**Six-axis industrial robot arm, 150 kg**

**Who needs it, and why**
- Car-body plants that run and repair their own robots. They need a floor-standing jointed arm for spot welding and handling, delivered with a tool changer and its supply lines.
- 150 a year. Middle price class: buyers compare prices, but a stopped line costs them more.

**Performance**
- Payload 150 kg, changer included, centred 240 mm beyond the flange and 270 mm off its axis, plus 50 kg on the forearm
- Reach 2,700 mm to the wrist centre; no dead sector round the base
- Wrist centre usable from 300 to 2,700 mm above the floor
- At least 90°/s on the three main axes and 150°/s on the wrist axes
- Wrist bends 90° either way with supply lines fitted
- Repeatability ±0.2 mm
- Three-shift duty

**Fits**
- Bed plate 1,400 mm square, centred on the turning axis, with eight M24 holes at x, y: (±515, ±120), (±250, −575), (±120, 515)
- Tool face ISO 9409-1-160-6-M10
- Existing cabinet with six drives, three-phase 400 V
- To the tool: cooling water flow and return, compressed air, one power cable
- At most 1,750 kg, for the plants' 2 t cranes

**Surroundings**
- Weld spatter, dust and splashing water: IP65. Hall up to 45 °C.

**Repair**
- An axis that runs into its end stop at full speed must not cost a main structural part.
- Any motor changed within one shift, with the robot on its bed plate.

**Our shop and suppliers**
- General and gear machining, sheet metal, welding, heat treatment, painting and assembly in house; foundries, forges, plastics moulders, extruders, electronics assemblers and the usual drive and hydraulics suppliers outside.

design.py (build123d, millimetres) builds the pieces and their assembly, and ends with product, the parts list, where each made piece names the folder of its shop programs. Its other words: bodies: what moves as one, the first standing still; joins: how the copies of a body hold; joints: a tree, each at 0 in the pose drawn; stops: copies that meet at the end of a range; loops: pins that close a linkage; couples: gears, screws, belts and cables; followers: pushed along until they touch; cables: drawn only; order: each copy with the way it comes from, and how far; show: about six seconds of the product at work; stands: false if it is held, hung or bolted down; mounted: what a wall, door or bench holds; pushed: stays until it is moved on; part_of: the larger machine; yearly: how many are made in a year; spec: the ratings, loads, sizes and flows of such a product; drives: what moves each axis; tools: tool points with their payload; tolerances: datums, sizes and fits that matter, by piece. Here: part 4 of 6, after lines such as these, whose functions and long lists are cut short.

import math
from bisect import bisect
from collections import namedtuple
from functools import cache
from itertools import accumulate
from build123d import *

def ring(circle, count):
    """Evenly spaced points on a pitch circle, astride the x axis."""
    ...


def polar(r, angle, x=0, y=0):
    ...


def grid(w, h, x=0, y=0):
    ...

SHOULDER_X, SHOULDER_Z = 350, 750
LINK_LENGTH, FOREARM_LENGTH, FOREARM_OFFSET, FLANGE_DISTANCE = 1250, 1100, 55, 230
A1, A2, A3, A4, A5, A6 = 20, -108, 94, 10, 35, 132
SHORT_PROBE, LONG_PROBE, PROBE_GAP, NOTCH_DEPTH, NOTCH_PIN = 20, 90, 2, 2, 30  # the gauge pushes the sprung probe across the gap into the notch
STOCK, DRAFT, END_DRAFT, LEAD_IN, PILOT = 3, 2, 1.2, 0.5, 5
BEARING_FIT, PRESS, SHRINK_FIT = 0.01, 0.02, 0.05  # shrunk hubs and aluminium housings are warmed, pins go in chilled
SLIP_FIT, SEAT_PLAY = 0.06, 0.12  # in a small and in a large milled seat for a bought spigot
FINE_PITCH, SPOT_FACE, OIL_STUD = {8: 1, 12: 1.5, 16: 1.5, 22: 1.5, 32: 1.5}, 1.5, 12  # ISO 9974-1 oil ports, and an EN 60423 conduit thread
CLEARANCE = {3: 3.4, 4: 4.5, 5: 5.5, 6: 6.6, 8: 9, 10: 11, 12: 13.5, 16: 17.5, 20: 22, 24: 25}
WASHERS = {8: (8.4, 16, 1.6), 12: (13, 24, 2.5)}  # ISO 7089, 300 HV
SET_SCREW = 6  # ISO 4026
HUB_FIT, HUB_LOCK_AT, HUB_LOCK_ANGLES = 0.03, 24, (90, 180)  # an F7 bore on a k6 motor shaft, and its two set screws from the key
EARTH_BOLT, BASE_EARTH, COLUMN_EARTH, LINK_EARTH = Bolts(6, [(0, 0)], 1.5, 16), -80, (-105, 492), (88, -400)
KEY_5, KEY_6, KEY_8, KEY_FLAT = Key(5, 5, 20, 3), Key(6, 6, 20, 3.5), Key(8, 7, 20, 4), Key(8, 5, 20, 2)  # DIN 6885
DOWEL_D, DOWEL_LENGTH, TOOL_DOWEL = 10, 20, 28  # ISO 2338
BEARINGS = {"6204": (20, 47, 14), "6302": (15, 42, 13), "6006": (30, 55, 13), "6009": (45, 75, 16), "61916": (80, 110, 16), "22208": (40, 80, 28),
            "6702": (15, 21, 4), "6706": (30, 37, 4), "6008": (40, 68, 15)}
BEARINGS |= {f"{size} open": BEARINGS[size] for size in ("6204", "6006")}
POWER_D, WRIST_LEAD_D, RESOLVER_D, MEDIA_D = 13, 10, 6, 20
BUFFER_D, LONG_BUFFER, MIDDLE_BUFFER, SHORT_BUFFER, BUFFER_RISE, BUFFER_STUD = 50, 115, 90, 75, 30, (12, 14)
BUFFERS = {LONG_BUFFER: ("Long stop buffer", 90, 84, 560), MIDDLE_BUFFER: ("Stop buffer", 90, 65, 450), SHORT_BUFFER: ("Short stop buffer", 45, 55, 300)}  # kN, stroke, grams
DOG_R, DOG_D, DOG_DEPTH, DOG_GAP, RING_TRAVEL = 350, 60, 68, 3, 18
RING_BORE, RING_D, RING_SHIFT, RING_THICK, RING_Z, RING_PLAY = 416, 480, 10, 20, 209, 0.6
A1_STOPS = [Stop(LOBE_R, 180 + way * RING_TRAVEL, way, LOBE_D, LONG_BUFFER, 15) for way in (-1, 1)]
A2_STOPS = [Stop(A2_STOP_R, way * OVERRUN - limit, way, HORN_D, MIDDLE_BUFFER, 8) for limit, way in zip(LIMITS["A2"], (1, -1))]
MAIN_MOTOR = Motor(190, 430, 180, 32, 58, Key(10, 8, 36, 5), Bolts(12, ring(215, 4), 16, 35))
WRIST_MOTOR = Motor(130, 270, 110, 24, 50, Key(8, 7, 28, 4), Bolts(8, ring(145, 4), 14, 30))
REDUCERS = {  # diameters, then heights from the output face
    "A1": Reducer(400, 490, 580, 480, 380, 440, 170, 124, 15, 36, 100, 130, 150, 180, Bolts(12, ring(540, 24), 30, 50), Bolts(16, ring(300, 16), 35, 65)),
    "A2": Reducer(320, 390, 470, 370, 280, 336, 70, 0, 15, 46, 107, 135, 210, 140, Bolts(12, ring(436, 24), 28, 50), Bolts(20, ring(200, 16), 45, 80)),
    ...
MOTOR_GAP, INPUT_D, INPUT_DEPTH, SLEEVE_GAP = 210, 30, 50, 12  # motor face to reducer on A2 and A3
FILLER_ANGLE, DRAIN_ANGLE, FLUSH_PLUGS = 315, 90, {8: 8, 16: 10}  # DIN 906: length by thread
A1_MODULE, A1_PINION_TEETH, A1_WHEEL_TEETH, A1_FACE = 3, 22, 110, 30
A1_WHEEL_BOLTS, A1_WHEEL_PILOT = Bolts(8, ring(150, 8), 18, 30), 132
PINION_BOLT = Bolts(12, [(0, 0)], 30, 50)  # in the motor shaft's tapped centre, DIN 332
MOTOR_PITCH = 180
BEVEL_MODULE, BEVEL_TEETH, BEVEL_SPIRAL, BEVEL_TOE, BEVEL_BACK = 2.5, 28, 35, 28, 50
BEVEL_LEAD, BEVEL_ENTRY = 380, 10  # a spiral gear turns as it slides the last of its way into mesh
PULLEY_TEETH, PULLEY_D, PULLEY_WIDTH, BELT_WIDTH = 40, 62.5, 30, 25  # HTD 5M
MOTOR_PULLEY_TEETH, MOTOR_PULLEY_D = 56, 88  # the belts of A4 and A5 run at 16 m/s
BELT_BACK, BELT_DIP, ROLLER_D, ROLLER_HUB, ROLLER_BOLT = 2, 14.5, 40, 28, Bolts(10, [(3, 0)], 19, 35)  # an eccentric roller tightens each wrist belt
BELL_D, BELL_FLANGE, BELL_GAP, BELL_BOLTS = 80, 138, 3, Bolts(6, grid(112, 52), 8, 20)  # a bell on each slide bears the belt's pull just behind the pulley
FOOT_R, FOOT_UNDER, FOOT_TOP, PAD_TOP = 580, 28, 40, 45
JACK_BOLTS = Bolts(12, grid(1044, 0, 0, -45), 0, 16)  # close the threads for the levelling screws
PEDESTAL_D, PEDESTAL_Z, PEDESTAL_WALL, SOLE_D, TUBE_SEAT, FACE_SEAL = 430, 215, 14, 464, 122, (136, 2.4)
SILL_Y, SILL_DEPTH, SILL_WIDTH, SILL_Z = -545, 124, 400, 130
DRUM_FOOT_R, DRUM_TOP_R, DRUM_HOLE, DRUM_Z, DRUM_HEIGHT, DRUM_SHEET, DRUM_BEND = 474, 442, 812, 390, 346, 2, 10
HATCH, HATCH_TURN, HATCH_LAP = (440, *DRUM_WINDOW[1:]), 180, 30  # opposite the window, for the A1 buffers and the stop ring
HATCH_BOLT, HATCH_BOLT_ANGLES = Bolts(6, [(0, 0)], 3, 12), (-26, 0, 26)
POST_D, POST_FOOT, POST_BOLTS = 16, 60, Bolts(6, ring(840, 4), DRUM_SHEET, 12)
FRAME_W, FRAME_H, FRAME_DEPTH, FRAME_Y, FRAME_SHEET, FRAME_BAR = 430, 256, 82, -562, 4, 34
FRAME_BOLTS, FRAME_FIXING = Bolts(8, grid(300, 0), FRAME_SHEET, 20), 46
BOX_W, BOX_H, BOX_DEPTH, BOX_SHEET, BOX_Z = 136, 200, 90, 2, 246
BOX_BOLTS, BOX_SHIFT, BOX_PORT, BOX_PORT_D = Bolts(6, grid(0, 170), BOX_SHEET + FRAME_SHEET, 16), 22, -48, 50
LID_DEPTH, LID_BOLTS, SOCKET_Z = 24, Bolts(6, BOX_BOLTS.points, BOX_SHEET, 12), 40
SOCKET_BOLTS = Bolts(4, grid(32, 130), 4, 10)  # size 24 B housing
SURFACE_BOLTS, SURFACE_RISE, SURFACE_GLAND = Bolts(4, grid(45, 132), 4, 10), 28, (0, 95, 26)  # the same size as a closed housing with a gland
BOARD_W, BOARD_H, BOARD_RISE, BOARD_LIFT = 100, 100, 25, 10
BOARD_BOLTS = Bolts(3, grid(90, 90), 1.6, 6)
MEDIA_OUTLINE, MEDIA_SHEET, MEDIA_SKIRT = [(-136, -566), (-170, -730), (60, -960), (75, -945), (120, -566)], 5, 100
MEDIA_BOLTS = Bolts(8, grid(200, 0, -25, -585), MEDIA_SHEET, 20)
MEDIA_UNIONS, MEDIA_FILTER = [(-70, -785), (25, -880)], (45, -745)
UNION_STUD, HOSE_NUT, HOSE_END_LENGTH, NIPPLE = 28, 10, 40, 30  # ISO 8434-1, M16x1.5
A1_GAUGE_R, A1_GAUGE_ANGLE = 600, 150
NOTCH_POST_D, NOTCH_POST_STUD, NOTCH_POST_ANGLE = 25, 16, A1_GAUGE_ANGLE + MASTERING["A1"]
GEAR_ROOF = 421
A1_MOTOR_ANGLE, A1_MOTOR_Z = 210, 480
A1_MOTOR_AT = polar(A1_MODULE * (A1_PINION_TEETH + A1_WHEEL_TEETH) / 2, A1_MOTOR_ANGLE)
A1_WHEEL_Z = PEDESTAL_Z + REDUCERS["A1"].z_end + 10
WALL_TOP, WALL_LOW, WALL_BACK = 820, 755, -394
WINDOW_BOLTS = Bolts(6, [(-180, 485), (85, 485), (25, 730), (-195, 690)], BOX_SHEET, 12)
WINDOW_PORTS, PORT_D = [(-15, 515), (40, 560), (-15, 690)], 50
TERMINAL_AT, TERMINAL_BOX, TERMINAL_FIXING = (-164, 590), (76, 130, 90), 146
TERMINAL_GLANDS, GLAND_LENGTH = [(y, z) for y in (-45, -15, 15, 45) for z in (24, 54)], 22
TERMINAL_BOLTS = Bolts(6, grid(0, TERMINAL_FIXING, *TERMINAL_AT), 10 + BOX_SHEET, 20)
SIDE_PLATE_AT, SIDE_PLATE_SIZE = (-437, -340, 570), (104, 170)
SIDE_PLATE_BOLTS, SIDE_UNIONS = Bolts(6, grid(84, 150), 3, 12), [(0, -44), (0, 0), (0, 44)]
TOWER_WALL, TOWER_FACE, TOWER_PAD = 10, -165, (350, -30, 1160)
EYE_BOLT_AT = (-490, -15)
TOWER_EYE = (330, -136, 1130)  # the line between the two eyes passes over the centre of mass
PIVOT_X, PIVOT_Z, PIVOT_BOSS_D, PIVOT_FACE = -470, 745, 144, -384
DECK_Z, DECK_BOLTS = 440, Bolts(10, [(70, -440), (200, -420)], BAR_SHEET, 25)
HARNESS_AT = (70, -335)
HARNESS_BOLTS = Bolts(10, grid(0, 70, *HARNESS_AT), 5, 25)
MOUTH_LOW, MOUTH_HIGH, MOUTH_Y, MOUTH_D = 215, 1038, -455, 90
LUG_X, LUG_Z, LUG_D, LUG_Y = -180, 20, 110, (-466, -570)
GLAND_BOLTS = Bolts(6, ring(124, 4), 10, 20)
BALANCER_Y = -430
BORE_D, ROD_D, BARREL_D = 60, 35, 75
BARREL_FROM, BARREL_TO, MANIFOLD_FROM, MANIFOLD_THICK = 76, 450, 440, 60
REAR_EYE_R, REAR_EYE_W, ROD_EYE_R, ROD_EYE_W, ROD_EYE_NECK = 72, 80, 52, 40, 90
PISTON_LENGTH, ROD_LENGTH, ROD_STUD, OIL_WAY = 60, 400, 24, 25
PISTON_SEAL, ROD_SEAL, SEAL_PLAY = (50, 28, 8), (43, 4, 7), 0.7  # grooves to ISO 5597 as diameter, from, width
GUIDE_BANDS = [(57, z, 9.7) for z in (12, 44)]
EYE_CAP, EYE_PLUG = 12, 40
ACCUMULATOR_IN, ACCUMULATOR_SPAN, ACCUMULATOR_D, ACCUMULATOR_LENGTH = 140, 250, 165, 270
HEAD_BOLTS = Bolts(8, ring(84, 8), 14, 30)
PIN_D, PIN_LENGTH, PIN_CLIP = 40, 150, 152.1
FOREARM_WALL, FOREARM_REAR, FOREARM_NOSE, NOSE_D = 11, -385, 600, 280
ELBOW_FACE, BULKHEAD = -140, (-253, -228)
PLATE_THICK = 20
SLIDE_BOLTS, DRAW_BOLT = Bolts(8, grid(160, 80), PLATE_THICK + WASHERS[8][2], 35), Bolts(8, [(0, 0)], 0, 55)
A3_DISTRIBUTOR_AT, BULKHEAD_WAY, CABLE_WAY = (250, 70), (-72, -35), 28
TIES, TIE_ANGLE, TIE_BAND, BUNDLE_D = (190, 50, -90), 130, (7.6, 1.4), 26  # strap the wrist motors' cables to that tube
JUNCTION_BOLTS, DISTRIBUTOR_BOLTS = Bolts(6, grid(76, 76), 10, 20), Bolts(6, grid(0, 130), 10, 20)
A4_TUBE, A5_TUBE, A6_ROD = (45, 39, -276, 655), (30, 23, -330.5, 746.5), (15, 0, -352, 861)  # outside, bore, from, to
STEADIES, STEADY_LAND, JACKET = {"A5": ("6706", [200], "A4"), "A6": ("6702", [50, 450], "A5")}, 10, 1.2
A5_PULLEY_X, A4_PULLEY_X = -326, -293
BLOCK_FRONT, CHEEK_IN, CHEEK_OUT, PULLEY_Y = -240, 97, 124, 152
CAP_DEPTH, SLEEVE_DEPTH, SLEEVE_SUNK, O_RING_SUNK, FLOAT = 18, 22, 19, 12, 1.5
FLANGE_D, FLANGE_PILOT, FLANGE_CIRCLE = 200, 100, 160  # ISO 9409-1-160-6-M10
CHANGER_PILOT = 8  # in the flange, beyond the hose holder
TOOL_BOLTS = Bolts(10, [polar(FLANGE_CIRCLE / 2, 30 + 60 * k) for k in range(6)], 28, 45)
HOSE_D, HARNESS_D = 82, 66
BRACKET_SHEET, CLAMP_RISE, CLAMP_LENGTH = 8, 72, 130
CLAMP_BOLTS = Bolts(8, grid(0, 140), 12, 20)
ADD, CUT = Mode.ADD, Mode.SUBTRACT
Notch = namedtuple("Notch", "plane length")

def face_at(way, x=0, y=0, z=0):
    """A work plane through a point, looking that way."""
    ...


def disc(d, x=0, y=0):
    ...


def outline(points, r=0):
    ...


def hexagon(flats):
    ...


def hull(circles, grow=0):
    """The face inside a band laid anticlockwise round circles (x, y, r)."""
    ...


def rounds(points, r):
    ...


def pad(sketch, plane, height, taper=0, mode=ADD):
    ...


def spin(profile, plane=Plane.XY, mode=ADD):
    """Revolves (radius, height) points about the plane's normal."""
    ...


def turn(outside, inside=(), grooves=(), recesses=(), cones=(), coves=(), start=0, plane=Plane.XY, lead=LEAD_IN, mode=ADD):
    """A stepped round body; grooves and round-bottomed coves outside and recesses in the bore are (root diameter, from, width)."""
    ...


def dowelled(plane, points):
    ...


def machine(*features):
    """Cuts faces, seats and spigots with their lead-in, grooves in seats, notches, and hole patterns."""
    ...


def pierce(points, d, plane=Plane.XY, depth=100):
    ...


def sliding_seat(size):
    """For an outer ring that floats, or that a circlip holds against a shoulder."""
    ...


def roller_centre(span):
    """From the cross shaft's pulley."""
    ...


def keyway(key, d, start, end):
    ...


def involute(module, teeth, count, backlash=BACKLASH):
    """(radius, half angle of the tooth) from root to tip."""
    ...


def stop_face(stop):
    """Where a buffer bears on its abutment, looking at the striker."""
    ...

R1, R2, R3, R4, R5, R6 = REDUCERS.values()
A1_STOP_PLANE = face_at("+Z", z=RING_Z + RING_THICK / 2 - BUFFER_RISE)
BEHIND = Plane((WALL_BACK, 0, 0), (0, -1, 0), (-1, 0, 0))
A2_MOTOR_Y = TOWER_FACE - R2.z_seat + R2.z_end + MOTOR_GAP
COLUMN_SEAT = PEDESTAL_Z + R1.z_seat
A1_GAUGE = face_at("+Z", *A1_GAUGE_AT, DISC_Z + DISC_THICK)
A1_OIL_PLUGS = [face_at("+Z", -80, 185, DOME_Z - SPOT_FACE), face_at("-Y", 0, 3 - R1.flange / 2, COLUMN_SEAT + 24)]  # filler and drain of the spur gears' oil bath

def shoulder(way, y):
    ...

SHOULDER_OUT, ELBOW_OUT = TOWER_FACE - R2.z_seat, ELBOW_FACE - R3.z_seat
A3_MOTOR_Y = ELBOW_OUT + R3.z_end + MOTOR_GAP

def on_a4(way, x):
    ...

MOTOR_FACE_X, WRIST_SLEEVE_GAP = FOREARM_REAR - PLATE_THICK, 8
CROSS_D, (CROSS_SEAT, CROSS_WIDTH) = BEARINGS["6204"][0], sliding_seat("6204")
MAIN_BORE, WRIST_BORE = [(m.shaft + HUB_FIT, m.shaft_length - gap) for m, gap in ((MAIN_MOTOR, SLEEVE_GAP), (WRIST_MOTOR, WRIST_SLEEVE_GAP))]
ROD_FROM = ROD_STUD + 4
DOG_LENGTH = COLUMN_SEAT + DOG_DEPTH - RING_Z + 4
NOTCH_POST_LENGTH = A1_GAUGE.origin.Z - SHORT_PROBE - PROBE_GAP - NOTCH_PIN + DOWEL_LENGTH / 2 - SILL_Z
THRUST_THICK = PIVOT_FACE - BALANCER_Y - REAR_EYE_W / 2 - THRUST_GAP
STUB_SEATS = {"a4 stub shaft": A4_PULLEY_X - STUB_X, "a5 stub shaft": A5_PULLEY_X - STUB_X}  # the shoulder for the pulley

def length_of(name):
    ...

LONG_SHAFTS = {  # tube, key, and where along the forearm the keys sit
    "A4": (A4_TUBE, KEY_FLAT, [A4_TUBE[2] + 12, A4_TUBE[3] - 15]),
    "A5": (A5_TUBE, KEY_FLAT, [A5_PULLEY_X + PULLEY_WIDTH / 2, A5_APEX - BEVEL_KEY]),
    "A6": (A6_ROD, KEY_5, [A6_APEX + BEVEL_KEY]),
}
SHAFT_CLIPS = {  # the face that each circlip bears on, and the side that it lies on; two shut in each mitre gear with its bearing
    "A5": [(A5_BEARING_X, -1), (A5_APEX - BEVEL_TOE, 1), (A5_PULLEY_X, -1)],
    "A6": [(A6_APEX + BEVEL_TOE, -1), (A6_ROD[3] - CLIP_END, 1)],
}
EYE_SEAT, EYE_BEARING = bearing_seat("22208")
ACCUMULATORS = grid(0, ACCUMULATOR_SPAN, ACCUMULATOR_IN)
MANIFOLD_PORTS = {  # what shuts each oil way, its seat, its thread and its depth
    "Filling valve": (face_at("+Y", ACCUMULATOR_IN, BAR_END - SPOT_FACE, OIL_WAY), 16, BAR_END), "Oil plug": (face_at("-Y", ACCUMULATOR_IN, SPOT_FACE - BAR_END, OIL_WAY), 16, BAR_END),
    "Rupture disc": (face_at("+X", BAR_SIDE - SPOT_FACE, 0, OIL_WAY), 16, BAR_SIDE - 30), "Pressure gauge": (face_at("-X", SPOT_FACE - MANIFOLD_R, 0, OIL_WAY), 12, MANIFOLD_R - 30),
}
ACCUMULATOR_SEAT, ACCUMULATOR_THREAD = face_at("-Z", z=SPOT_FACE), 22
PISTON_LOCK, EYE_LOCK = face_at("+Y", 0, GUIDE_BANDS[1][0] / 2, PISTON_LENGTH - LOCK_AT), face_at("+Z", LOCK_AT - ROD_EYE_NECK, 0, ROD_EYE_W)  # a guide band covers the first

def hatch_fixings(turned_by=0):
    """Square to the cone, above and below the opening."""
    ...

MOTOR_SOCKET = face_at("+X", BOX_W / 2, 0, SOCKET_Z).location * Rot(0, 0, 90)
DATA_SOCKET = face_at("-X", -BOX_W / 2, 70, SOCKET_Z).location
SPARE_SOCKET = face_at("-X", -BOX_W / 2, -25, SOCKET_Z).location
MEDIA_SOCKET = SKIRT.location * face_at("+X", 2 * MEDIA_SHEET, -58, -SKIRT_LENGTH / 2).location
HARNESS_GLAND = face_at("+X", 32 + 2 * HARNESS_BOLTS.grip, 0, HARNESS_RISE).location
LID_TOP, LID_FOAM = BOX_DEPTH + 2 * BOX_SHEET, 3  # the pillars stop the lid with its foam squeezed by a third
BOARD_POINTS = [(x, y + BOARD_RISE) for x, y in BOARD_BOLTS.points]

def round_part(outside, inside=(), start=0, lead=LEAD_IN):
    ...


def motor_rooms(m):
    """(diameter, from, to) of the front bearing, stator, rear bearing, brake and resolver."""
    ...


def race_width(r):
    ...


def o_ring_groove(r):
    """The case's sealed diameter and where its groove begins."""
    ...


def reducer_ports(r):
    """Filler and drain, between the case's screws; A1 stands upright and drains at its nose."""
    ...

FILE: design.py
def make_bevel_gear(bore, key, hand):
    """A spiral mitre gear with its apex at the origin; hand is 1 for right and -1 for left."""
    pitch, step, slant = BEVEL_MODULE * BEVEL_TEETH / 2, 360 / BEVEL_TEETH, math.sqrt(0.5)
    on_cone = lambda out: (pitch + out * slant, pitch - out * slant)
    flank = [(*on_cone(r - pitch / slant), a / slant - 0.1) for r, a in involute(BEVEL_MODULE, BEVEL_TEETH / slant, 4)]
    heel = [Vector(*polar(r, a), z) for r, z, a in flank] + [Vector(*polar(on_cone(5)[0], step / 2), on_cone(5)[1])] + [Vector(*polar(r, step - a), z) for r, z, a in flank[::-1]]
    normal = Vector(*polar(slant, step / 2), slant)
    twist = lambda reach: Rot(0, 0, hand * math.degrees(math.tan(math.radians(BEVEL_SPIRAL)) / slant * math.log(reach * slant / pitch)))
    gap = Solid.make_loft([twist(reach) * Wire.make_polygon([p * (reach / p.dot(normal)) for p in heel]) for reach in (31, 38, 45, 52)])
    crest, root = on_cone(BEVEL_MODULE), on_cone(-5.5)
    with BuildPart() as gear:
        spin([(bore / 2, BEVEL_TOE), (0.72 * root[0], BEVEL_TOE), (0.72 * crest[0], 0.72 * crest[1]), crest, root, (25, root[1]), (25, BEVEL_BACK), (bore / 2 + LEAD_IN, BEVEL_BACK), (bore / 2, BEVEL_BACK - LEAD_IN)])
        keyway(key, bore, 0, BEVEL_BACK)
        add([Rot(0, 0, k * step) * gap for k in range(BEVEL_TEETH)], mode=CUT)
    return gear.part


def make_pulley(bores, key, flange=1.5, hub=(), teeth=PULLEY_TEETH, d=PULLEY_D):
    """One pulley of each pair has no flanges, so that the belt slides on from the side."""
    with BuildPart() as pulley:
        rim = [(d + 8, flange), (d, PULLEY_WIDTH - flange), (d + 8, PULLEY_WIDTH)] if flange else [(d, PULLEY_WIDTH)]
        turn([*rim, *hub], bores, lead=0.3)
        pierce(ring(d - 1, teeth), 3, face_at("+Z", z=flange), PULLEY_WIDTH - 2 * flange)
        keyway(key, bores[-1][0], 0, bores[-1][1])
    return pulley.part


CROSS_BORE, LARGE_PULLEY = [(CROSS_D - SHRINK_FIT, PULLEY_WIDTH)], {"teeth": MOTOR_PULLEY_TEETH, "d": MOTOR_PULLEY_D}


def make_shaft_pulley():
    """Its hub stops on the A5 shaft's rear bearing."""
    width = A4_PULLEY_X - A5_PULLEY_X
    return make_pulley([(A5_TUBE[0] - SHRINK_FIT, width)], KEY_FLAT, 0, [(38, width)], **LARGE_PULLEY)


def make_hollow_pulley():
    """The A4 shaft stops on a step in its bore, and its hub on that shaft's bearing. The A5 shaft's rear one floats in it, so that the forearm can grow when warm."""
    width = BULKHEAD[0] - A4_PULLEY_X
    bores = [(sliding_seat("6006")[0], BEARINGS["6006"][2] + FLOAT), (A4_TUBE[0] - 4, A4_TUBE[2] - A4_PULLEY_X), (A4_TUBE[0] - SHRINK_FIT, width)]
    return make_pulley(bores, KEY_FLAT, 0, [(70, width - 2), (54, width)], **LARGE_PULLEY)


def belt_face(span, out, dipped):
    """What a belt encloses, so far out from its pulleys; in the wrist one strand dips under a roller."""
    r, bend = PULLEY_D / 2 + out, ROLLER_D / 2 + BELT_BACK - out
    if not dipped:
        return hull(rounds([(0, 0), (span, 0)], MOTOR_PULLEY_D / 2 + out))
    arcs = [[polar(r, a) for a in (90 - BELT_DIP, 180, 270)], [polar(r, a, span) for a in (-90, 0, 90 + BELT_DIP)],
            [polar(bend, 270 + a, *roller_centre(span)) for a in (BELT_DIP, 0, -BELT_DIP)]]
    return Face(Wire([edge for arc, after in zip(arcs, arcs[1:] + arcs[:1]) for edge in (Edge.make_three_point_arc(*arc), Edge.make_line(arc[2], after[0]))]))


def make_belt(span, dipped=True):
    with BuildPart() as belt:  # the teeth lie in the pulleys' grooves
        pad(belt_face(span, BELT_BACK, dipped), Plane.XY, BELT_WIDTH)
        pad(belt_face(span, 0, dipped), Plane.XY, BELT_WIDTH, mode=CUT)
    return belt.part


ROLLER_FROM = PULLEY_Y - CHEEK_OUT


def make_roller_eccentric():
    """A spanner on its foot turns it about its screw."""
    with BuildPart() as eccentric:
        turn([(ROLLER_HUB, ROLLER_FROM + 10), (ROLLER_HUB + 6, ROLLER_FROM + 20), (ROLLER_HUB, ROLLER_FROM + PULLEY_WIDTH)])
        pad(hexagon(30), Plane.XY, 16)
        pierce(ROLLER_BOLT.points, CLEARANCE[10])
        pierce(ROLLER_BOLT.points, 17, face_at("+Z", z=ROLLER_BOLT.grip))
    return eccentric.part


def make_tension_roller():
    return round_part([(ROLLER_D, PULLEY_WIDTH)], [(ROLLER_HUB + 0.1, 9.95), (ROLLER_HUB + 6.1, 20.05), (ROLLER_HUB + 0.1, PULLEY_WIDTH)], lead=0.3)


def fitting(d, stud, flats, sizes, bore=0):
    """A threaded stud, a hexagon and a turned body."""
    with BuildPart() as part:
        turn([(d, 8), *sizes], start=-stud)
        pad(hexagon(flats), Plane.XY, 8)
        if bore:
            pierce([(0, 0)], bore, face_at("+Z", z=-stud), 400)
    return part.part


def nipple(plane):
    """A hose's nut and ferrule on a port, or a cable's gland."""
    pad(hexagon(27), plane.offset(-4), 12)
    turn([(26, NIPPLE)], [(0, 8), (MEDIA_D, NIPPLE)], plane=plane)


def make_hose_end():
    with BuildPart() as end:
        pad(hexagon(22), Plane.XY, 16)
        turn([(18, 19), (26, HOSE_END_LENGTH)])
        turn([(16, HOSE_NUT), (10, HOSE_END_LENGTH)], lead=0, mode=CUT)
    return end.part


def make_hose_elbow():
    """Its tail takes the cell's supply hose."""
    tail = face_at("+X", z=70)
    with BuildPart() as elbow:
        pad(hexagon(22), Plane.XY, 16)
        turn([(18, 58), (24, 82)])
        turn([(18, 20), (13, 48)], plane=tail)
        turn([(16, HOSE_NUT), (10, 76)], lead=0, mode=CUT)
        pierce([(0, 0)], 9, tail)
    return elbow.part


FILTER_OUTLET = face_at("+Y", 0, 38, 100)


def make_air_filter():
    with BuildPart() as air_filter:
        add(fitting(16, UNION_STUD, 27, [(30, 16), (76, 135), (60, 150)]))
        nipple(FILTER_OUTLET)
        pierce([(0, 0)], 10, face_at("+Z", z=-UNION_STUD), UNION_STUD + 110)
        pierce([(0, 0)], 8, FILTER_OUTLET.offset(-38))
    return air_filter.part


def oil_fitting(d, flats, sizes):
    """A fine stud with its sealing ring, a hexagon and a turned body."""
    with BuildPart() as part:
        turn([(d, 0), (d + 5, 2 * SPOT_FACE), *sizes], start=-OIL_STUD)
        pad(hexagon(flats), face_at("+Z", z=2 * SPOT_FACE), d / 2)
    return part.part


def make_gauge_cartridge(probe):
    with BuildPart() as gauge:
        add(fitting(8, 9, 17, [(14, 20), (18, 32)]))
        spin([(0, -probe), (2, 2 - probe), (2, 6 - probe), (3, 6 - probe), (3, 0), (0, 0)])
    return gauge.part


def make_notch_pin():
    """Set in retaining compound, with its notch turned square to the probe's path."""
    with BuildPart() as pin:
        turn([(DOWEL_D - SLIP_FIT, NOTCH_PIN)])
        machine(Notch(face_at("+Z", -DOWEL_D, 0, NOTCH_PIN), 2 * DOWEL_D))
    return pin.part


def make_buffer(length):
    """A steel tube that crushes under a rubber cap."""
    return round_part([(BUFFER_STUD[0], 0), (BUFFER_D, length)], start=-BUFFER_STUD[1], lead=1)


def make_flush_plug(d):
    with BuildPart() as plug:
        turn([(d, 0)], start=-FLUSH_PLUGS[d])
        pad(hexagon(d / 2), face_at("-Z"), FLUSH_PLUGS[d] / 2, mode=CUT)
    return plug.part


def make_eye_cap():
    with BuildPart() as cap:
        turn([(EYE_SEAT + 0.04, 0), (136, EYE_CAP)], [(66, EYE_CAP / 2), (0, EYE_CAP)], start=-EYE_CAP, lead=4)
        pierce([(0, 0)], EYE_PLUG - 8)
    return cap.part


def make_oil_plug():
    with BuildPart() as plug:
        turn([(16, 0), (22, 5)], start=-OIL_STUD)
        pad(hexagon(8), face_at("-Z", z=5), 7, mode=CUT)
    return plug.part


def make_eye_bolt():
    with BuildPart() as eye:
        turn([(24, 0), (56, 14), (36, 30)], start=-36, lead=2)
        with Locations(Pos(0, 0, 58) * Rot(90, 0, 0)):
            Torus(35, 10)
    return eye.part


def make_accumulator():
    r, neck = ACCUMULATOR_D / 2, 24
    with BuildPart() as shell:
        with Locations((0, 0, neck)):
            Cylinder(r, ACCUMULATOR_LENGTH - neck - 14, align=(Align.CENTER, Align.CENTER, Align.MIN))
        fillet(shell.edges().filter_by(GeomType.CIRCLE), 60)
        add(oil_fitting(ACCUMULATOR_THREAD, 41, [(40, ACCUMULATOR_LENGTH)]))
    return shell.part


def make_pressure_gauge():
    with BuildPart() as gauge:
        add(oil_fitting(12, 22, [(16, 30)]))
        turn([(63, 14)], [(0, 11), (55, 14)], start=-14, plane=face_at("-X", z=55))
    return gauge.part


def make_rod_boot():
    with BuildPart() as boot:
        spin([(ROD_D / 2, 34), (ROD_D / 2, 30), (24, 28), (24, 0), *[(34 - 6 * (k % 2), 4.25 * k) for k in range(9)]])
    return boot.part


def make_hose_clamp(bore):
    half, r = CLAMP_LENGTH / 2, bore / 2
    side = [(55, 20), (68, 22), (68, 32), (55, 34), (53, 50), (62, half - 4), (60, half), (52.5, half), (r + 3, 45), (r, 20)]
    with BuildPart() as clamp:
        pad(outline(grid(36, 164), 8), Plane.XY, CLAMP_BOLTS.grip)
        pad(outline(grid(36, 70)), Plane.XY, 29)
        spin(side + [(a, -b) for a, b in side[::-1]], face_at("+X", z=CLAMP_RISE))
        pad(outline(grid(30, 44), 4), face_at("+Z", z=CLAMP_RISE + 48), 20)
        pierce(CLAMP_BOLTS.points, CLEARANCE[8], depth=CLAMP_BOLTS.grip)
    return clamp.part


def make_hose_gland():
    with BuildPart() as gland:
        turn([(142, GLAND_BOLTS.grip), (94, 30)], [(HARNESS_D + 2, 30)], lead=2)
        pierce(GLAND_BOLTS.points, CLEARANCE[6])
    return gland.part


def socket_body(bolts, foot, rise=0):
    pad(outline(grid(*foot), 4), Plane.XY, bolts.grip)
    pad(outline(grid(43, 118), 6), Plane.XY, 28 + rise)
    pad(outline(grid(34, 106), 4), face_at("+Z", z=10), 20 + rise, mode=CUT)
    pierce(bolts.points, CLEARANCE[bolts.d])
    lever = [(21, 6), (30.6, 6), (30.6, 38), (29.4, 38), (28.4, 34), (29.1, 34), (29.1, 8), (21, 8)]
    for side in (1, -1):
        pad(outline([(side * x, z + rise) for x, z in lever]), face_at("-Y", y=35), 70)


def make_socket():
    with BuildPart() as socket:
        socket_body(SOCKET_BOLTS, (44, 142))
    return socket.part


def make_surface_socket():
    """Its terminals lie in the closed room under the insert, and the gland grips and seals the cable."""
    gland = face_at("-Y", *SURFACE_GLAND)
    with BuildPart() as socket:
        socket_body(SURFACE_BOLTS, (57, 144), SURFACE_RISE)
        turn([(28, 8), (34, 38)], plane=gland, lead=2)
        pad(hexagon(36), gland.offset(28), 9)
        pierce([(0, 0)], MEDIA_D, gland, 45)
    return socket.part


def make_heavy_plug():
    with BuildPart() as plug:
        pad(outline(grid(56, 122), 8), face_at("+Z", z=28), 76)
        fillet(plug.faces().sort_by(Axis.Z)[-1].edges(), 5)
        pad(outline(grid(34, 106), 4), face_at("+Z", z=10), 18)
        pad(outline(grid(58, 90)), face_at("+Z", z=28), 6)
        turn([(36, 72), (42, 84), (34, 96)], start=55, plane=face_at("+Y", z=70))
    return plug.part


def make_data_plug():
    with BuildPart() as plug:
        add(fitting(16, 14, 27, [(26, 52)]))
        turn([(24, 25), (30, 75), (20, 100)], plane=face_at("+X", z=36))
    return plug.part


def block(bolts, plate, box, height):
    """A connection block on a flange."""
    with BuildPart() as part:
        pad(outline(grid(*plate), 8), Plane.XY, bolts.grip)
        pad(outline(grid(*box), 8), Plane.XY, height)
        fillet(part.faces().sort_by(Axis.Z)[-1].edges(), 3)
        pierce(bolts.points, CLEARANCE[bolts.d])
    return part.part


GLANDS = [face_at("+X", TERMINAL_BOX[0] / 2, y, z) for y, z in TERMINAL_GLANDS]


def make_terminal_block():
    """The terminals in their sealed box, with its lid and a gland for each cable."""
    (w, h, depth), feet = TERMINAL_BOX, TERMINAL_BOLTS._replace(points=grid(0, TERMINAL_FIXING), grip=TERMINAL_BOLTS.grip - BOX_SHEET)
    with BuildPart() as box:
        add(block(feet, (w, TERMINAL_FIXING + 16), (w, h), depth))
        pad(outline(grid(w + 2, h + 2), 9), face_at("+Z", z=depth - 18), 4)
        for x, y in grid(w - 18, h - 18):
            pad(disc(8, x, y), face_at("+Z", z=depth), 2)
        for gland in GLANDS:
            pad(hexagon(24), gland, 8)
            turn([(23, GLAND_LENGTH)], [(POWER_D, GLAND_LENGTH)], plane=gland, lead=1)
    return box.part


def make_hose_junction():
    with BuildPart() as junction:
        pad(outline(grid(96, 96), 10), Plane.XY, JUNCTION_BOLTS.grip)
        turn([(86, 52)], [(0, 40), (HARNESS_D + 2, 52)], lead=2)
        pierce([(0, 0)], CABLE_WAY)
        pierce(JUNCTION_BOLTS.points, CLEARANCE[6])
    return junction.part


MODULE_ANGLES, CHANGER_FLAT, CHANGER_LENGTH = (0, 75, 150, 235), 92, 190
POWER_MODULE, WATER_MODULE = (84, 140, 105), (104, 170, 105)
AIR_INLET, POWER_INLET = face_at("+X", CHANGER_FLAT, 0, 45), face_at("-X", -POWER_MODULE[0] / 2, -45, 80)
WATER_INLETS = [face_at("+X", WATER_MODULE[0] / 2, y, 55) for y in (-55, -15)]  # flow and return; the second module is a spare circuit

def make_tool_changer():
    with BuildPart() as changer:
        turn([(FLANGE_PILOT - 0.03, 0), (FLANGE_D, 84), (FLANGE_D - 12, 90), (FLANGE_D, 165), (150, CHANGER_LENGTH)], [(0, 175), (FLANGE_PILOT, CHANGER_LENGTH)], start=-BRACKET_SHEET - CHANGER_PILOT, lead=1)
        for angle in MODULE_ANGLES:
            pad(outline(grid(120, 200)), Plane(Rot(0, 0, angle) * face_at("+X", CHANGER_FLAT, 0, 122).location), 20, mode=CUT)
        pierce(TOOL_BOLTS.points, CLEARANCE[10])
        machine(dowelled(face_at("-Z"), [(FLANGE_CIRCLE / 2, 0)]))
        pierce(TOOL_BOLTS.points, 18, face_at("+Z", z=TOOL_BOLTS.grip - BRACKET_SHEET), CHANGER_LENGTH)
        nipple(AIR_INLET)
    return changer.part


def make_module(width, length, height, ports, inlets=()):
    with BuildPart() as module:
        pad(outline(grid(width, length), 8), Plane.XY, height)
        chamfer(module.faces().sort_by(Axis.Z)[-1].edges(), 4)
        pad(outline(grid(width + 2, 3)), face_at("+Z", z=10), height, mode=CUT)
        for x, y in grid(width / 2 * (ports > 2), length / 2):
            turn([(30, height + 14), (22, height + 36)], [(0, height), (12, height + 36)], start=height - 6, plane=face_at("+Z", x, y))
        for inlet in inlets:
            nipple(inlet)
    return module.part


# ================================================================ where each copy sits, in the order of assembly
BASE = Location()
COLUMN = Rot(0, 0, A1)
LINK_ARM = COLUMN * Pos(SHOULDER_X, 0, SHOULDER_Z) * Rot(0, A2 + 90, 0)
ARM = LINK_ARM * Pos(0, 0, LINK_LENGTH) * Rot(0, A3 - 90, 0)
WRIST = ARM * Pos(FOREARM_LENGTH, 0, FOREARM_OFFSET) * Rot(A4, 0, 0)
HAND = WRIST * Rot(0, A5, 0)
TOOL = HAND * Rot(A6, 0, 0)
PULL = (Pos(SHOULDER_X - PIVOT_X, 0, SHOULDER_Z - PIVOT_Z) * Rot(0, A2 + 90, 0) * Pos(LUG_X, 0, LUG_Z)).position
CYLINDER = COLUMN * Pos(PIVOT_X, BALANCER_Y, PIVOT_Z) * Rot(0, -math.degrees(math.atan2(PULL.Z, PULL.X)), 0)
ROD = CYLINDER * Pos(PULL.length, 0, 0)
FRAMES = {"base": BASE, "column": COLUMN, "link arm": LINK_ARM, "forearm": ARM, "wrist": WRIST, "hand": HAND, "flange": TOOL}
OVER = Rot(180, 0, 0)
PLACES, BODIES, JOINS, ORDER = {}, {name: [] for name in FRAMES}, [], []


def at(frame, way, x=0, y=0, z=0):
    return frame * face_at(way, x, y, z).location


def up(place, z):
    return place * Pos(0, 0, z)


def point(place, *p):
    return [round(v, 4) for v in (place * Pos(*p or (0, 0, 0))).position]


def way_of(place, *v):
    return [round(c, 8) for c in (place * Pos(*v or (0, 0, 1))).position - place.position]


def fit(piece, owner, *places):
    """Places copies of a piece on a body, and gives their names."""
    copies = PLACES.setdefault(piece, [])
    names = [f"{piece}-{len(copies) + k + 1}" for k in range(len(places))]
    copies += places
    BODIES.setdefault(owner, []).extend(names)
    return names


def join(how, first, *others):
    JOINS.extend([a, b, how] for a in first for other in others for b in other)
    return first


def put(names, place, travel):
    """A step: the copies come in along the place's z, from above it or, with a negative travel, from below."""
    return [{"put": names, "from": way_of(place, 0, 0, math.copysign(1, travel)), "travel": abs(travel)}]


def by_way(order, *moves):
    """The first of the steps goes round corners: moves from its place outward."""
    return [{"put": order[0]["put"], "path": list(moves)}, *order[1:]]


def aside(name, inner, place, travel):
    return [{"group": name, "steps": inner}, *put(["@" + name], place, travel)]


def into_mesh(name, inner, place, travel, hand):
    """A group with a spiral gear on the place's axis."""
    entry = math.copysign(BEVEL_ENTRY, travel)
    return [{"group": name, "steps": inner}, {"put": ["@" + name], "path": [way_of(place, 0, 0, z) for z in (entry, travel - entry)], "lead": hand * BEVEL_LEAD, "at": point(place)}]


def bolt(owner, place, bolts):
    """Screws through what lies on the place."""
    return put(fit(f"Screw M{bolts.d}x{bolts.length}", owner, *[place * Pos(x, y, bolts.grip) for x, y in bolts.points]), place, bolts.length + 5)


def bolt_on_washers(owner, place, bolts):
    washers = fit(f"Washer M{bolts.d}", owner, *[place * Pos(x, y, bolts.grip - WASHERS[bolts.d][2]) for x, y in bolts.points])
    return put(washers, place, 50) + bolt(owner, place, bolts)


def screw_on(piece, owner, place, bolts, travel=30):
    return put(fit(piece, owner, place), place, travel) + bolt(owner, place, bolts)


def screw_in(piece, owner, place, travel=40):
    return put(fit(piece, owner, place), place, travel)


def key_in(piece, key, owner, shaft, place, d):
    seat = at(place, "+X", d / 2 - key.sunk)
    return put(join("press", fit(piece, owner, seat), shaft), seat, 10)


def clip(d, owner, place):
    return [{"put": fit(f"Circlip {d}", owner, place), "in_place": "opened"}]


def bore_clip(size, owner, place):
    return [{"put": fit(f"Bore circlip {BEARINGS[size][1]}", owner, place), "in_place": "opened"}]


def press_in(piece, owner, place, housing, travel):
    return put(join("press", fit(piece, owner, place), housing), place, travel)


def on_motor_shaft(piece, m, rotor, place):
    """A keyed hub, and the set screws that bear on the shaft."""
    locks = [at(place * Rot(0, 0, angle), "+X", (m.shaft + BEARING_FIT) / 2 + SET_SCREW, 0, HUB_LOCK_AT) for angle in HUB_LOCK_ANGLES]
    return put(fit(piece, rotor, place), place, 60) + [step for lock in locks for step in screw_in("Set screw", rotor, lock, 25)]


def rod_lock(place, across):
    return screw_in("Set screw", "rod", up(place, (ROD_STUD - across) / 2 + SET_SCREW), 25)


def clinch(sheet, thickness, owner, place, bolts):
    nuts = fit(f"Clinch nut M{bolts.d}", owner, *[place * Pos(x, y, -thickness) * OVER for x, y in bolts.points])
    return put(join("press", nuts, [sheet]), place, -8)


def earth(owner, face, sheet=0):
    """The paint is masked under each lug."""
    return screw_in("Earth lug", owner, up(face, sheet), 10) + bolt(owner, up(face, sheet), EARTH_BOLT)


def bearing(size, place, shaft_body, shaft, housing_body, housing=()):
    """Each ring is pressed onto the shaft or into the housing named; without one it has a sliding seat."""
    return join("press", fit(f"Bearing {size} inner", shaft_body, place), shaft) + join("press", fit(f"Bearing {size} outer", housing_body, place), housing)


def reducer(axis, case_body, case, carrier_body, carrier, input_body, hub):
    """The unit's copies, and the steps that build it aside with its O-ring, diamond pin and oil plugs."""
    r = REDUCERS[axis]
    parts = (fit(f"{axis} reducer case", case_body, case) + fit(f"{axis} reducer carrier", carrier_body, carrier) + fit(f"{axis} reducer input", input_body, hub)
             + fit(f"{axis} main bearing", case_body, up(case, r.z_race + 1), up(case, r.z_end - race_width(r))))
    dowel = join("press", fit("Diamond pin", carrier_body, carrier * Pos(r.dowel, 0, -DOWEL_LENGTH / 2)), parts[1:2])
    plugs = [step for h in reducer_ports(r) for step in screw_in(f"Flush plug M{h.tap}", case_body, up(case * h.plane.location, -0.5), 15)]
    return [{"put": parts}, {"put": fit(f"{axis} O-ring", case_body, up(case, o_ring_groove(r)[1] + 2)), "in_place": "opened"}, *put(dowel, carrier, -15), *plugs]


PLUGS = {}


def motor(axis, size, owner, place, rotor_body, rotor, turn=90):
    m, rooms = (m := MAIN_MOTOR if size == "Main" else WRIST_MOTOR), motor_rooms(m)
    PLUGS[axis] = [at(place, "+X", m.side / 2, 0, round(share * m.length)) * Rot(0, 0, turn) for share in (0.52, 0.8)]
    parts = [name for part in ("housing", "stator", "brake", "resolver") for name in fit(f"{size} motor {part}", owner, place)]
    return [{"put": parts + fit(f"{size} motor rotor", rotor_body, rotor) + fit(f"{size} motor plug", owner, *PLUGS[axis])
             + fit(f"{size} motor bearing", owner, up(place, rooms[0][1]), up(place, rooms[2][1]))}]


def main_drive(axis, owner, housing, place):
    """Seal, motor and input shaft of A2 or A3."""
    rotor, end = f"{axis} rotor", up(place, -SLEEVE_GAP) * OVER
    seal = join("press", fit("Shaft seal", owner, up(place, -PILOT - 21)), [housing])
    unit = motor(axis, "Main", owner, place, rotor, place, 270) + on_motor_shaft("Input shaft", MAIN_MOTOR, rotor, end)
    return put(seal, place, 30) + aside(f"{axis} drive", unit, place, 270) + bolt(owner, place, MAIN_MOTOR.bolts)


def buffers(owner, face, stops):
    return [step for stop in stops for step in screw_in(BUFFERS[stop.length][0], owner, face * stop_face(stop).location, 20)]


def bulkhead(piece, owner, place, sheet, nut="Thin nut"):
    return screw_in(piece, owner, place, 35) + put(fit(nut, owner, up(place, -sheet) * OVER), place, -30)


def union(piece, far_end, owner, place, sheet):
    """A bulkhead fitting, and the swivel nut that screws to its other side."""
    return bulkhead(piece, owner, place, sheet, "Bulkhead nut") + screw_in(far_end, owner, up(place, HOSE_NUT - UNION_STUD) * OVER, 15)


def heavy_connector(piece, place, bolts, rise=0):
    steps_ = screw_on(piece, "base", place, bolts)
    return steps_ + put(join("snap", fit("Heavy plug", "base", up(place, rise)), steps_[0]["put"]), place, 25)


def welded_box(piece, place):
    box = fit(piece, "base", place)
    ends = fit("Box end", "base", *[at(place * Rot(0, 0, angle), "-Y", y=BOX_H / 2) for angle in (0, 180)])
    return [{"put": box}, *put(join("weld", ends, box), place, BOX_DEPTH)]


# ---------------------------------------------------------------- base, drum and boxes
FRAME_AT = Plane((0, FRAME_Y, SILL_Z + FRAME_H / 2), (-1, 0, 0), (0, 1, 0)).location
MOTOR_BOX, DATA_BOX = [Plane((side * FRAME_W / 2, FRAME_Y + BOX_W / 2, BOX_Z), (0, side, 0), (side, 0, 0)).location for side in (-1, 1)]
OUT_OF_FRAME = [0, -600, 0]
MEDIA, BOARD = up(BASE, SILL_Z), DATA_BOX * Pos(0, BOARD_RISE, BOARD_LIFT)
MOTOR_PLUG, MEDIA_PLUG, DATA_PLUG = MOTOR_BOX * MOTOR_SOCKET, MEDIA * MEDIA_SOCKET, DATA_BOX * DATA_SOCKET * Rot(0, 0, 200)
ORDER += [{"put": fit("Base", "base", BASE)}]  # on an open stand, for the screws and the tube that go in from below
STOP_RING = up(BASE, RING_Z) * Rot(0, 0, 180)
ORDER += buffers("base", A1_STOP_PLANE.location, A1_STOPS) + put(fit("Stop ring", "stop ring", STOP_RING), BASE, 60)  # on grease; the A1 reducer's case keeps it down
ORDER += put(fit("Drum post", "base", *[Pos(x, y, POST_FOOT - 14) for x, y in POST_BOLTS.points]), BASE, 20)
DRUM_AT = at(BASE, "-Z", z=DRUM_Z - DRUM_SHEET)
HATCH_SCREWS = [DRUM_AT * plane.location for plane in hatch_fixings(HATCH_TURN)]
ORDER += aside("drum", [{"put": fit("Drum", "base", DRUM_AT)}, *[step for place in HATCH_SCREWS for step in clinch("Drum-1", DRUM_SHEET, "base", place, HATCH_BOLT)]], BASE, 360)
ORDER += bolt("base", up(BASE, DRUM_Z - DRUM_SHEET), POST_BOLTS)
ORDER += put(fit("Drum hatch", "base", DRUM_AT * Rot(0, 0, HATCH_TURN)), at(DRUM_AT * Rot(0, 0, HATCH_TURN), "+Y"), 30) + [step for place in HATCH_SCREWS for step in bolt("base", place, HATCH_BOLT)]
ORDER += put(fit("Connection frame", "base", FRAME_AT), BASE, 30) + bolt("base", Pos(0, FRAME_Y + FRAME_FIXING, SILL_Z), FRAME_BOLTS)
ORDER += aside("motor box", [*welded_box("Motor box", MOTOR_BOX), *clinch("Motor box-1", BOX_SHEET, "base", MOTOR_PLUG, SOCKET_BOLTS), *heavy_connector("Heavy socket", MOTOR_PLUG, SOCKET_BOLTS)], MOTOR_BOX, 40)
ORDER += aside("data box", [*welded_box("Data box", DATA_BOX), *bulkhead("Data plug", "base", DATA_PLUG, BOX_SHEET), *bulkhead("Blanking plug", "base", DATA_BOX * SPARE_SOCKET, BOX_SHEET, "Bulkhead nut"),
                            *put(join("press", fit("Standoff", "base", *[DATA_BOX * Pos(x, y) for x, y in BOARD_POINTS]), ["Data box-1"]), DATA_BOX, -15),
                            *screw_on("Resolver board", "base", BOARD, BOARD_BOLTS, 12)], DATA_BOX, 40)
for name, piece, box, shift in (("Motor box-1", "Power entry", MOTOR_BOX, BOX_SHIFT), ("Data box-1", "Resolver entry", DATA_BOX, -BOX_SHIFT)):
    floor, lid = box * Pos(shift, 0, BOX_SHEET), up(box, LID_TOP) * Rot(0, 180, 0) * Rot(0, 0, 180 * (shift < 0))
    ORDER += put(fit("Lid pillar", "base", *[floor * Pos(x, y) for x, y in BOX_BOLTS.points]), box, 100)
    ORDER += by_way(bolt("base", floor * OVER, BOX_BOLTS), way_of(box, 0, 0, -80), [0, 0, 12], OUT_OF_FRAME)
    entry = fit(piece, "base", up(floor * Pos(0, BOX_PORT) * OVER, BOX_BOLTS.grip) * Rot(0, 0, 90))
    ORDER += by_way(put(join("press", entry, [name]), box, -80), way_of(box, 0, 0, -80), OUT_OF_FRAME)
    cover = fit("Box lid", "base", lid)
    ORDER += aside(cover[0].lower(), [{"put": cover}, *put(join("glue", fit("Lid gasket", "base", up(lid, BOX_SHEET)), cover), lid, 30)], box, 30) + bolt("base", up(floor, BOX_DEPTH), LID_BOLTS)
ORDER += by_way(earth("base", Pos(BASE_EARTH, FRAME_Y + FRAME_FIXING, SILL_Z) * Rot(0, 0, 150), FRAME_SHEET), [0, 0, 60], OUT_OF_FRAME)
BASE_UNIONS = [MEDIA * Pos(x, y, MEDIA_SHEET) for x, y in MEDIA_UNIONS]
ORDER += aside("media plate", [{"put": fit("Media plate", "base", MEDIA)}, *heavy_connector("Surface socket", MEDIA_PLUG, SURFACE_BOLTS, SURFACE_RISE),
                               *[s for p in BASE_UNIONS for s in union("Hose union", "Hose elbow", "base", p, MEDIA_SHEET)],
                               *union("Air filter", "Hose elbow", "base", MEDIA * Pos(*MEDIA_FILTER, MEDIA_SHEET), MEDIA_SHEET)], BASE, 30) + bolt("base", MEDIA, MEDIA_BOLTS)
NOTCH_POST = Rot(0, 0, NOTCH_POST_ANGLE) * Pos(A1_GAUGE_R, 0, SILL_Z + NOTCH_POST_LENGTH)
ORDER += screw_in("Notch post", "base", up(NOTCH_POST, -length_of("notch post")), 25)
ORDER += put(join("glue", fit("Notch pin", "base", up(NOTCH_POST, -DOWEL_LENGTH / 2)), ["Notch post-1"]), BASE, 15) + bolt("base", up(BASE, PAD_TOP), JACK_BOLTS)

# ---------------------------------------------------------------- A1 and the column
A1_AT, A1_MOTOR = up(COLUMN, PEDESTAL_Z), COLUMN * Pos(*A1_MOTOR_AT, A1_MOTOR_Z)
A1_HUB, A1_ROTOR = A1_AT * Rot(0, 0, A1_MOTOR_ANGLE), A1_MOTOR * Rot(0, 0, A1_MOTOR_ANGLE + 180 / A1_PINION_TEETH)
PINION_AT = up(A1_ROTOR, -SLEEVE_GAP) * OVER
COLUMN_BOX, SIDE_PLATE = COLUMN * BEHIND.location, at(COLUMN, "-Y", *SIDE_PLATE_AT)
TERMINALS = COLUMN_BOX * Pos(*TERMINAL_AT, BOX_SHEET)
COLUMN_UNIONS = [SIDE_PLATE * Pos(x, y, SIDE_PLATE_BOLTS.grip) for x, y in SIDE_UNIONS]
ORDER += screw_in("Face O-ring", "base", up(BASE, PEDESTAL_Z - FACE_SEAL[1] / 2))
ORDER += aside("column", [{"put": fit("Column", "column", COLUMN)}, *put(join("press", fit("Tube seal", "column", up(COLUMN, GEAR_ROOF)), ["Column-1"]), BASE, -100),
                          *put(join("press", fit("Stop dog", "column", COLUMN * Pos(DOG_R, 0, COLUMN_SEAT + DOG_DEPTH - DOG_LENGTH)), ["Column-1"]), BASE, -100),
                          *[step for seat in A1_OIL_PLUGS for step in screw_in("Oil plug", "column", COLUMN * seat.location)],
                          *aside("A1 reducer", reducer("A1", "column", A1_AT, "base", up(BASE, PEDESTAL_Z), "A1 input", A1_HUB)
                                 + screw_on("A1 wheel", "A1 input", up(A1_HUB, A1_WHEEL_Z - PEDESTAL_Z), A1_WHEEL_BOLTS), BASE, -100),
                          *bolt("column", at(COLUMN, "-Z", z=COLUMN_SEAT), R1.case)], BASE, 200)
ORDER += bolt("base", at(BASE, "-Z", z=PEDESTAL_Z), R1.output)
ORDER += put(join("press", fit("Cable tube", "base", up(BASE, PEDESTAL_Z - R1.output.grip - 6)), ["Base-1"]), BASE, -460)
ORDER += screw_in("Gauge cartridge", "column", COLUMN * A1_GAUGE.location)
ORDER += screw_in("Eye bolt", "column", COLUMN * Pos(*EYE_BOLT_AT, WALL_TOP) * Rot(0, 0, -45)) + screw_in("Eye bolt", "column", COLUMN * Pos(*TOWER_EYE))
ORDER += aside("A1 drive", motor("A1", "Main", "column", A1_MOTOR * Rot(0, 0, 180), "A1 rotor", A1_ROTOR, 180)
               + put(fit("A1 pinion", "A1 rotor", PINION_AT), PINION_AT, 60) + bolt("A1 rotor", up(PINION_AT, MAIN_BORE[1]), PINION_BOLT), BASE, 120) + bolt("column", A1_MOTOR, MAIN_MOTOR.bolts)
ORDER += screw_on("Column box", "column", COLUMN_BOX, WINDOW_BOLTS, 160)
ORDER += put(join("press", fit(f"Grommet {PORT_D}", "column", *[COLUMN_BOX * Pos(x, y, BOX_SHEET) for x, y in WINDOW_PORTS]), ["Column box-1"]), COLUMN_BOX, 160)
ORDER += put(fit("Terminal block", "column", TERMINALS), COLUMN_BOX, 160) + bolt("column", COLUMN_BOX, TERMINAL_BOLTS)
ORDER += earth("column", COLUMN_BOX * Pos(*COLUMN_EARTH) * Rot(0, 0, 20), BOX_SHEET)
ORDER += aside("side plate", [{"put": fit("Side plate", "column", SIDE_PLATE)}, *[s for p in COLUMN_UNIONS for s in union("Hose union", "Hose end", "column", p, SIDE_PLATE_BOLTS.grip)]], SIDE_PLATE, 70)
ORDER += bolt("column", SIDE_PLATE, SIDE_PLATE_BOLTS)

# ---------------------------------------------------------------- A2 and the link arm
TOWER_RIGHT, A2_MOTOR = COLUMN * shoulder("-Y", TOWER_FACE).location, COLUMN * shoulder("+Y", A2_MOTOR_Y).location * Rot(0, 0, 180)
DECK = up(COLUMN, DECK_Z)
HARNESS_FOOT, MOUTH = DECK * Pos(*HARNESS_AT), LINK_ARM * Pos(0, MOUTH_Y, MOUTH_HIGH)
ORDER += aside("A2 reducer", reducer("A2", "column", COLUMN * shoulder("+Y", SHOULDER_OUT).location, "link arm", at(LINK_ARM, "+Y", y=SHOULDER_OUT), "A2 rotor", up(A2_MOTOR, SHOULDER_OUT - A2_MOTOR_Y)), TOWER_RIGHT, 90)
ORDER += bolt("column", TOWER_RIGHT, R2.case) + buffers("column", TOWER_RIGHT, A2_STOPS) + main_drive("A2", "column", "Column-1", A2_MOTOR)
ORDER += aside("harness bracket", [{"put": fit("Harness bracket", "column", HARNESS_FOOT)}, *clinch("Harness bracket-1", HARNESS_BOLTS.grip, "column", HARNESS_FOOT * HARNESS_GLAND, GLAND_BOLTS),
                                   *screw_on("Hose gland", "column", HARNESS_FOOT * HARNESS_GLAND, GLAND_BOLTS)], BASE, 20) + bolt("column", DECK, HARNESS_BOLTS)
ORDER += put(fit("Link arm", "link arm", LINK_ARM), TOWER_RIGHT, 150) + bolt("link arm", at(LINK_ARM, "-Y", y=SHOULDER_OUT), R2.output)
ORDER += screw_on("Hose gland", "link arm", MOUTH, GLAND_BOLTS) + earth("link arm", LINK_ARM * Pos(*LINK_EARTH, MOUTH_HIGH) * Rot(0, 0, 200))

# ---------------------------------------------------------------- counterbalance
ALONG_ROD, MANIFOLD = at(CYLINDER, "+X"), at(CYLINDER, "+X", MANIFOLD_FROM)
HEAD_AT, ROD_AT = up(MANIFOLD, MANIFOLD_THICK - 22), at(ROD, "+X", -ROD_EYE_NECK - ROD_LENGTH)
PISTON_AT = up(ROD_AT, -PISTON_LENGTH)
REAR_PIVOT, FRONT_PIVOT = at(CYLINDER, "-Y"), at(ROD, "+Y")
REAR_PIN = join("press", fit("Balancer pin", "column", at(COLUMN, "+Y", PIVOT_X, BALANCER_Y - EYE_BEARING / 2 - 8, PIVOT_Z)), ["Column-1"])
FRONT_PIN = join("press", fit("Lug pin", "link arm", at(LINK_ARM, "+Y", LUG_X, LUG_Y[1] + 2, LUG_Z)), ["Link arm-1"])
ORDER += [{"group": "counterbalance", "steps": [
    {"put": fit("Barrel", "cylinder", up(ALONG_ROD, BARREL_FROM))},  # both seams are MIG fillet welds
    *put(join("weld", fit("Rear eye", "cylinder", up(REAR_PIVOT, -REAR_EYE_W / 2)), ["Barrel-1"]), ALONG_ROD, -20),
    *put(join("weld", fit("Manifold", "cylinder", MANIFOLD), ["Barrel-1"]), ALONG_ROD, 20),
    *aside("piston", [{"put": fit("Piston rod", "rod", up(ROD_AT, -ROD_FROM))}, *put(fit("Piston", "rod", PISTON_AT), ALONG_ROD, -35), *rod_lock(PISTON_AT * PISTON_LOCK.location, GUIDE_BANDS[1][0]),
                      {"put": fit("Piston seal", "rod", up(PISTON_AT, PISTON_SEAL[1])), "in_place": "opened"},
                      {"put": fit("Guide band", "rod", *[up(PISTON_AT, z) for _, z, _ in GUIDE_BANDS]), "in_place": "wound"}], ALONG_ROD, 440),
    *aside("cylinder head", [{"put": fit("Cylinder head", "cylinder", HEAD_AT)}, {"put": fit("Cylinder O-ring", "cylinder", up(HEAD_AT, 13)), "in_place": "opened"},
                             {"put": fit("Rod seal", "cylinder", up(HEAD_AT, sum(ROD_SEAL[1:])) * OVER), "in_place": "opened"}], ALONG_ROD, 120),  # over a fitting sleeve on the rod's thread and flats
    *bolt("cylinder", up(MANIFOLD, MANIFOLD_THICK), HEAD_BOLTS),
    *put(join("glue", fit("Rod boot", "cylinder", up(HEAD_AT, length_of("cylinder head"))), ["Cylinder head-1"]), ALONG_ROD, 80),
    *put(fit("Rod eye", "rod", up(FRONT_PIVOT, -ROD_EYE_W / 2)), ALONG_ROD, 35), *rod_lock(up(FRONT_PIVOT, -ROD_EYE_W / 2) * EYE_LOCK.location, ROD_EYE_W),
    *put(bearing("22208", up(REAR_PIVOT, -EYE_BEARING / 2), "column", REAR_PIN, "cylinder", ["Rear eye-1"]), REAR_PIVOT, 60),
    *put(bearing("22208", up(FRONT_PIVOT, -EYE_BEARING / 2), "link arm", FRONT_PIN, "rod", ["Rod eye-1"]), FRONT_PIVOT, 40), *bore_clip("22208", "rod", up(FRONT_PIVOT, EYE_BEARING / 2)),
    *put(join("press", fit("Thrust ring", "cylinder", up(REAR_PIVOT, -REAR_EYE_W / 2 - THRUST_THICK)), ["Rear eye-1"]), REAR_PIVOT, -25),
    *[step for piece, (mouth, *_) in MANIFOLD_PORTS.items() for step in screw_in(piece, "cylinder", MANIFOLD * mouth.location * Rot(0, 0, -90))]]},
    {"put": ["@counterbalance"], "path": [way_of(CYLINDER, 0, -2, 0), way_of(CYLINDER, -150, 0, -20), way_of(CYLINDER, 0, -750, 0)]}]
ORDER += put(REAR_PIN, REAR_PIVOT, 190) + put(FRONT_PIN, REAR_PIVOT, 170)
ORDER += [{"put": fit("Accumulator", "cylinder", MANIFOLD * Pos(x, y) * ACCUMULATOR_SEAT.location), "path": [way_of(CYLINDER, -16, 0, 0), way_of(CYLINDER, 0, -750, 0)]} for x, y in ACCUMULATORS]
ORDER += clip(PIN_D, "link arm", up(PLACES["Lug pin"][0], PIN_CLIP))
ORDER += put(join("press", fit("Eye cap", "cylinder", up(REAR_PIVOT, REAR_EYE_W / 2)), ["Rear eye-1"]), REAR_PIVOT, 20)
ORDER += put(join("press", fit("Eye plug", "cylinder", up(REAR_PIVOT, REAR_EYE_W / 2 + EYE_CAP)), ["Eye cap-1"]), REAR_PIVOT, 20)

# ---------------------------------------------------------------- forearm, shafts and wrist motors
ARM_RIGHT, A3_MOTOR = at(ARM, "-Y", y=ELBOW_FACE), at(ARM, "+Y", y=A3_MOTOR_Y) * Rot(0, 0, -90)
SHAFTS, REAR = ARM * on_a4("+X", 0).location, ARM * on_a4("-X", FOREARM_REAR).location
TURNED_SHAFTS = SHAFTS * Rot(0, 0, A4)
TIE_PLACES = [up(SHAFTS, x) * Rot(0, 0, TIE_ANGLE) for x in TIES]
WRIST_MOTORS = {axis: at(ARM, "-X", FOREARM_REAR if k else MOTOR_FACE_X, 0, FOREARM_OFFSET + k * MOTOR_PITCH) for axis, k in (("A4", -1), ("A5", 1), ("A6", 0))}


def shaft_key(axis, which):
    (d, *_), key, seats = LONG_SHAFTS[axis]
    return key_in(f"Key {key.w}x{key.h}x{key.length}", key, f"{axis} shaft", [f"{axis} shaft-1"], up(TURNED_SHAFTS, seats[which]), d)


def rear_pulley(axis, piece, x):
    """Key and pulley go on through the forearm's open rear."""
    return (by_way(shaft_key(axis, 0), way_of(TURNED_SHAFTS, 6, 0, 0), way_of(REAR, 0, 0, 200))
            + put(join("press", fit(piece, f"{axis} shaft", up(TURNED_SHAFTS, x)), [f"{axis} shaft-1"]), REAR, 160))


def shaft_clip(axis, which):
    x, way = SHAFT_CLIPS[axis][which]
    return clip(LONG_SHAFTS[axis][0][0], f"{axis} shaft", up(TURNED_SHAFTS, x) * Rot(90 - 90 * way, 0, 0))


def bare_shaft(axis):
    return [{"put": fit(f"{axis} shaft", f"{axis} shaft", up(TURNED_SHAFTS, LONG_SHAFTS[axis][0][2]))}]

def steadied_shaft(axis):
    """Each steady bearing is pressed on from the nearer end."""
    owner, (size, stations, outer), (*_, start, end) = f"{axis} shaft", STEADIES[axis], LONG_SHAFTS[axis][0]
    steady = lambda place: join("press", fit(f"Bearing {size}", owner, place), [f"{owner}-1"]) + join("press", fit(f"Bearing {size} jacket", f"{outer} shaft", place), [f"{outer} shaft-1"])
    return bare_shaft(axis) + [step for x in stations for step in put(steady(up(SHAFTS, x - BEARINGS[size][2] / 2)), SHAFTS, min(start - x - 10, end - x + 10, key=abs))]


def wrist_drive(axis, piece, rotor_body, phase, turn):
    place = WRIST_MOTORS[axis]
    rotor = place * Rot(0, 0, phase)
    end = up(rotor, -WRIST_SLEEVE_GAP) * OVER
    unit = motor(axis, "Wrist", "forearm", place * Rot(0, 0, 180), rotor_body, rotor, turn)
    return aside(f"{axis} drive", unit + on_motor_shaft(piece, WRIST_MOTOR, rotor_body, end), place, 180) + bolt("forearm", place, WRIST_MOTOR.bolts)


def belt_drive(axis, x, side, turn):
    """A motor on its slide, above or below the shafts, with its stub shaft, bell, pulley and belt."""
    piece, rotor, place = f"{axis} stub shaft", f"{axis} rotor", WRIST_MOTORS[axis]
    order = put(fit("Motor slide", "forearm", up(place, -PLATE_THICK) * Rot(0, 0, 90 + 90 * side)), place, -20) + bolt_on_washers("forearm", place, SLIDE_BOLTS) + wrist_drive(axis, piece, rotor, 0, turn)
    shaft, seat, front = [f"{piece}-1"], up(PLACES[piece][0], STUB_SEATS[piece.lower()]), up(place, -PLATE_THICK) * OVER
    nose = up(seat, -BELL_GAP) * OVER
    order += put(bearing("6008", nose, rotor, shaft, "forearm"), seat, 60) + put(fit(f"{axis} bell", "forearm", nose), seat, 120) + bolt("forearm", front, BELL_BOLTS)
    order += key_in("Key 8x7x20", KEY_8, rotor, shaft, up(seat, PULLEY_WIDTH / 2), INPUT_D)
    order += put(join("press", fit("Motor pulley", rotor, seat), shaft), seat, 40) + clip(INPUT_D, rotor, up(seat, PULLEY_WIDTH))
    return order + [{"put": fit("Motor belt", "forearm", up(SHAFTS, x + (PULLEY_WIDTH - BELT_WIDTH) / 2) * Rot(0, 0, 90 * side)), "in_place": "wound"}]  # endless: hung on slack
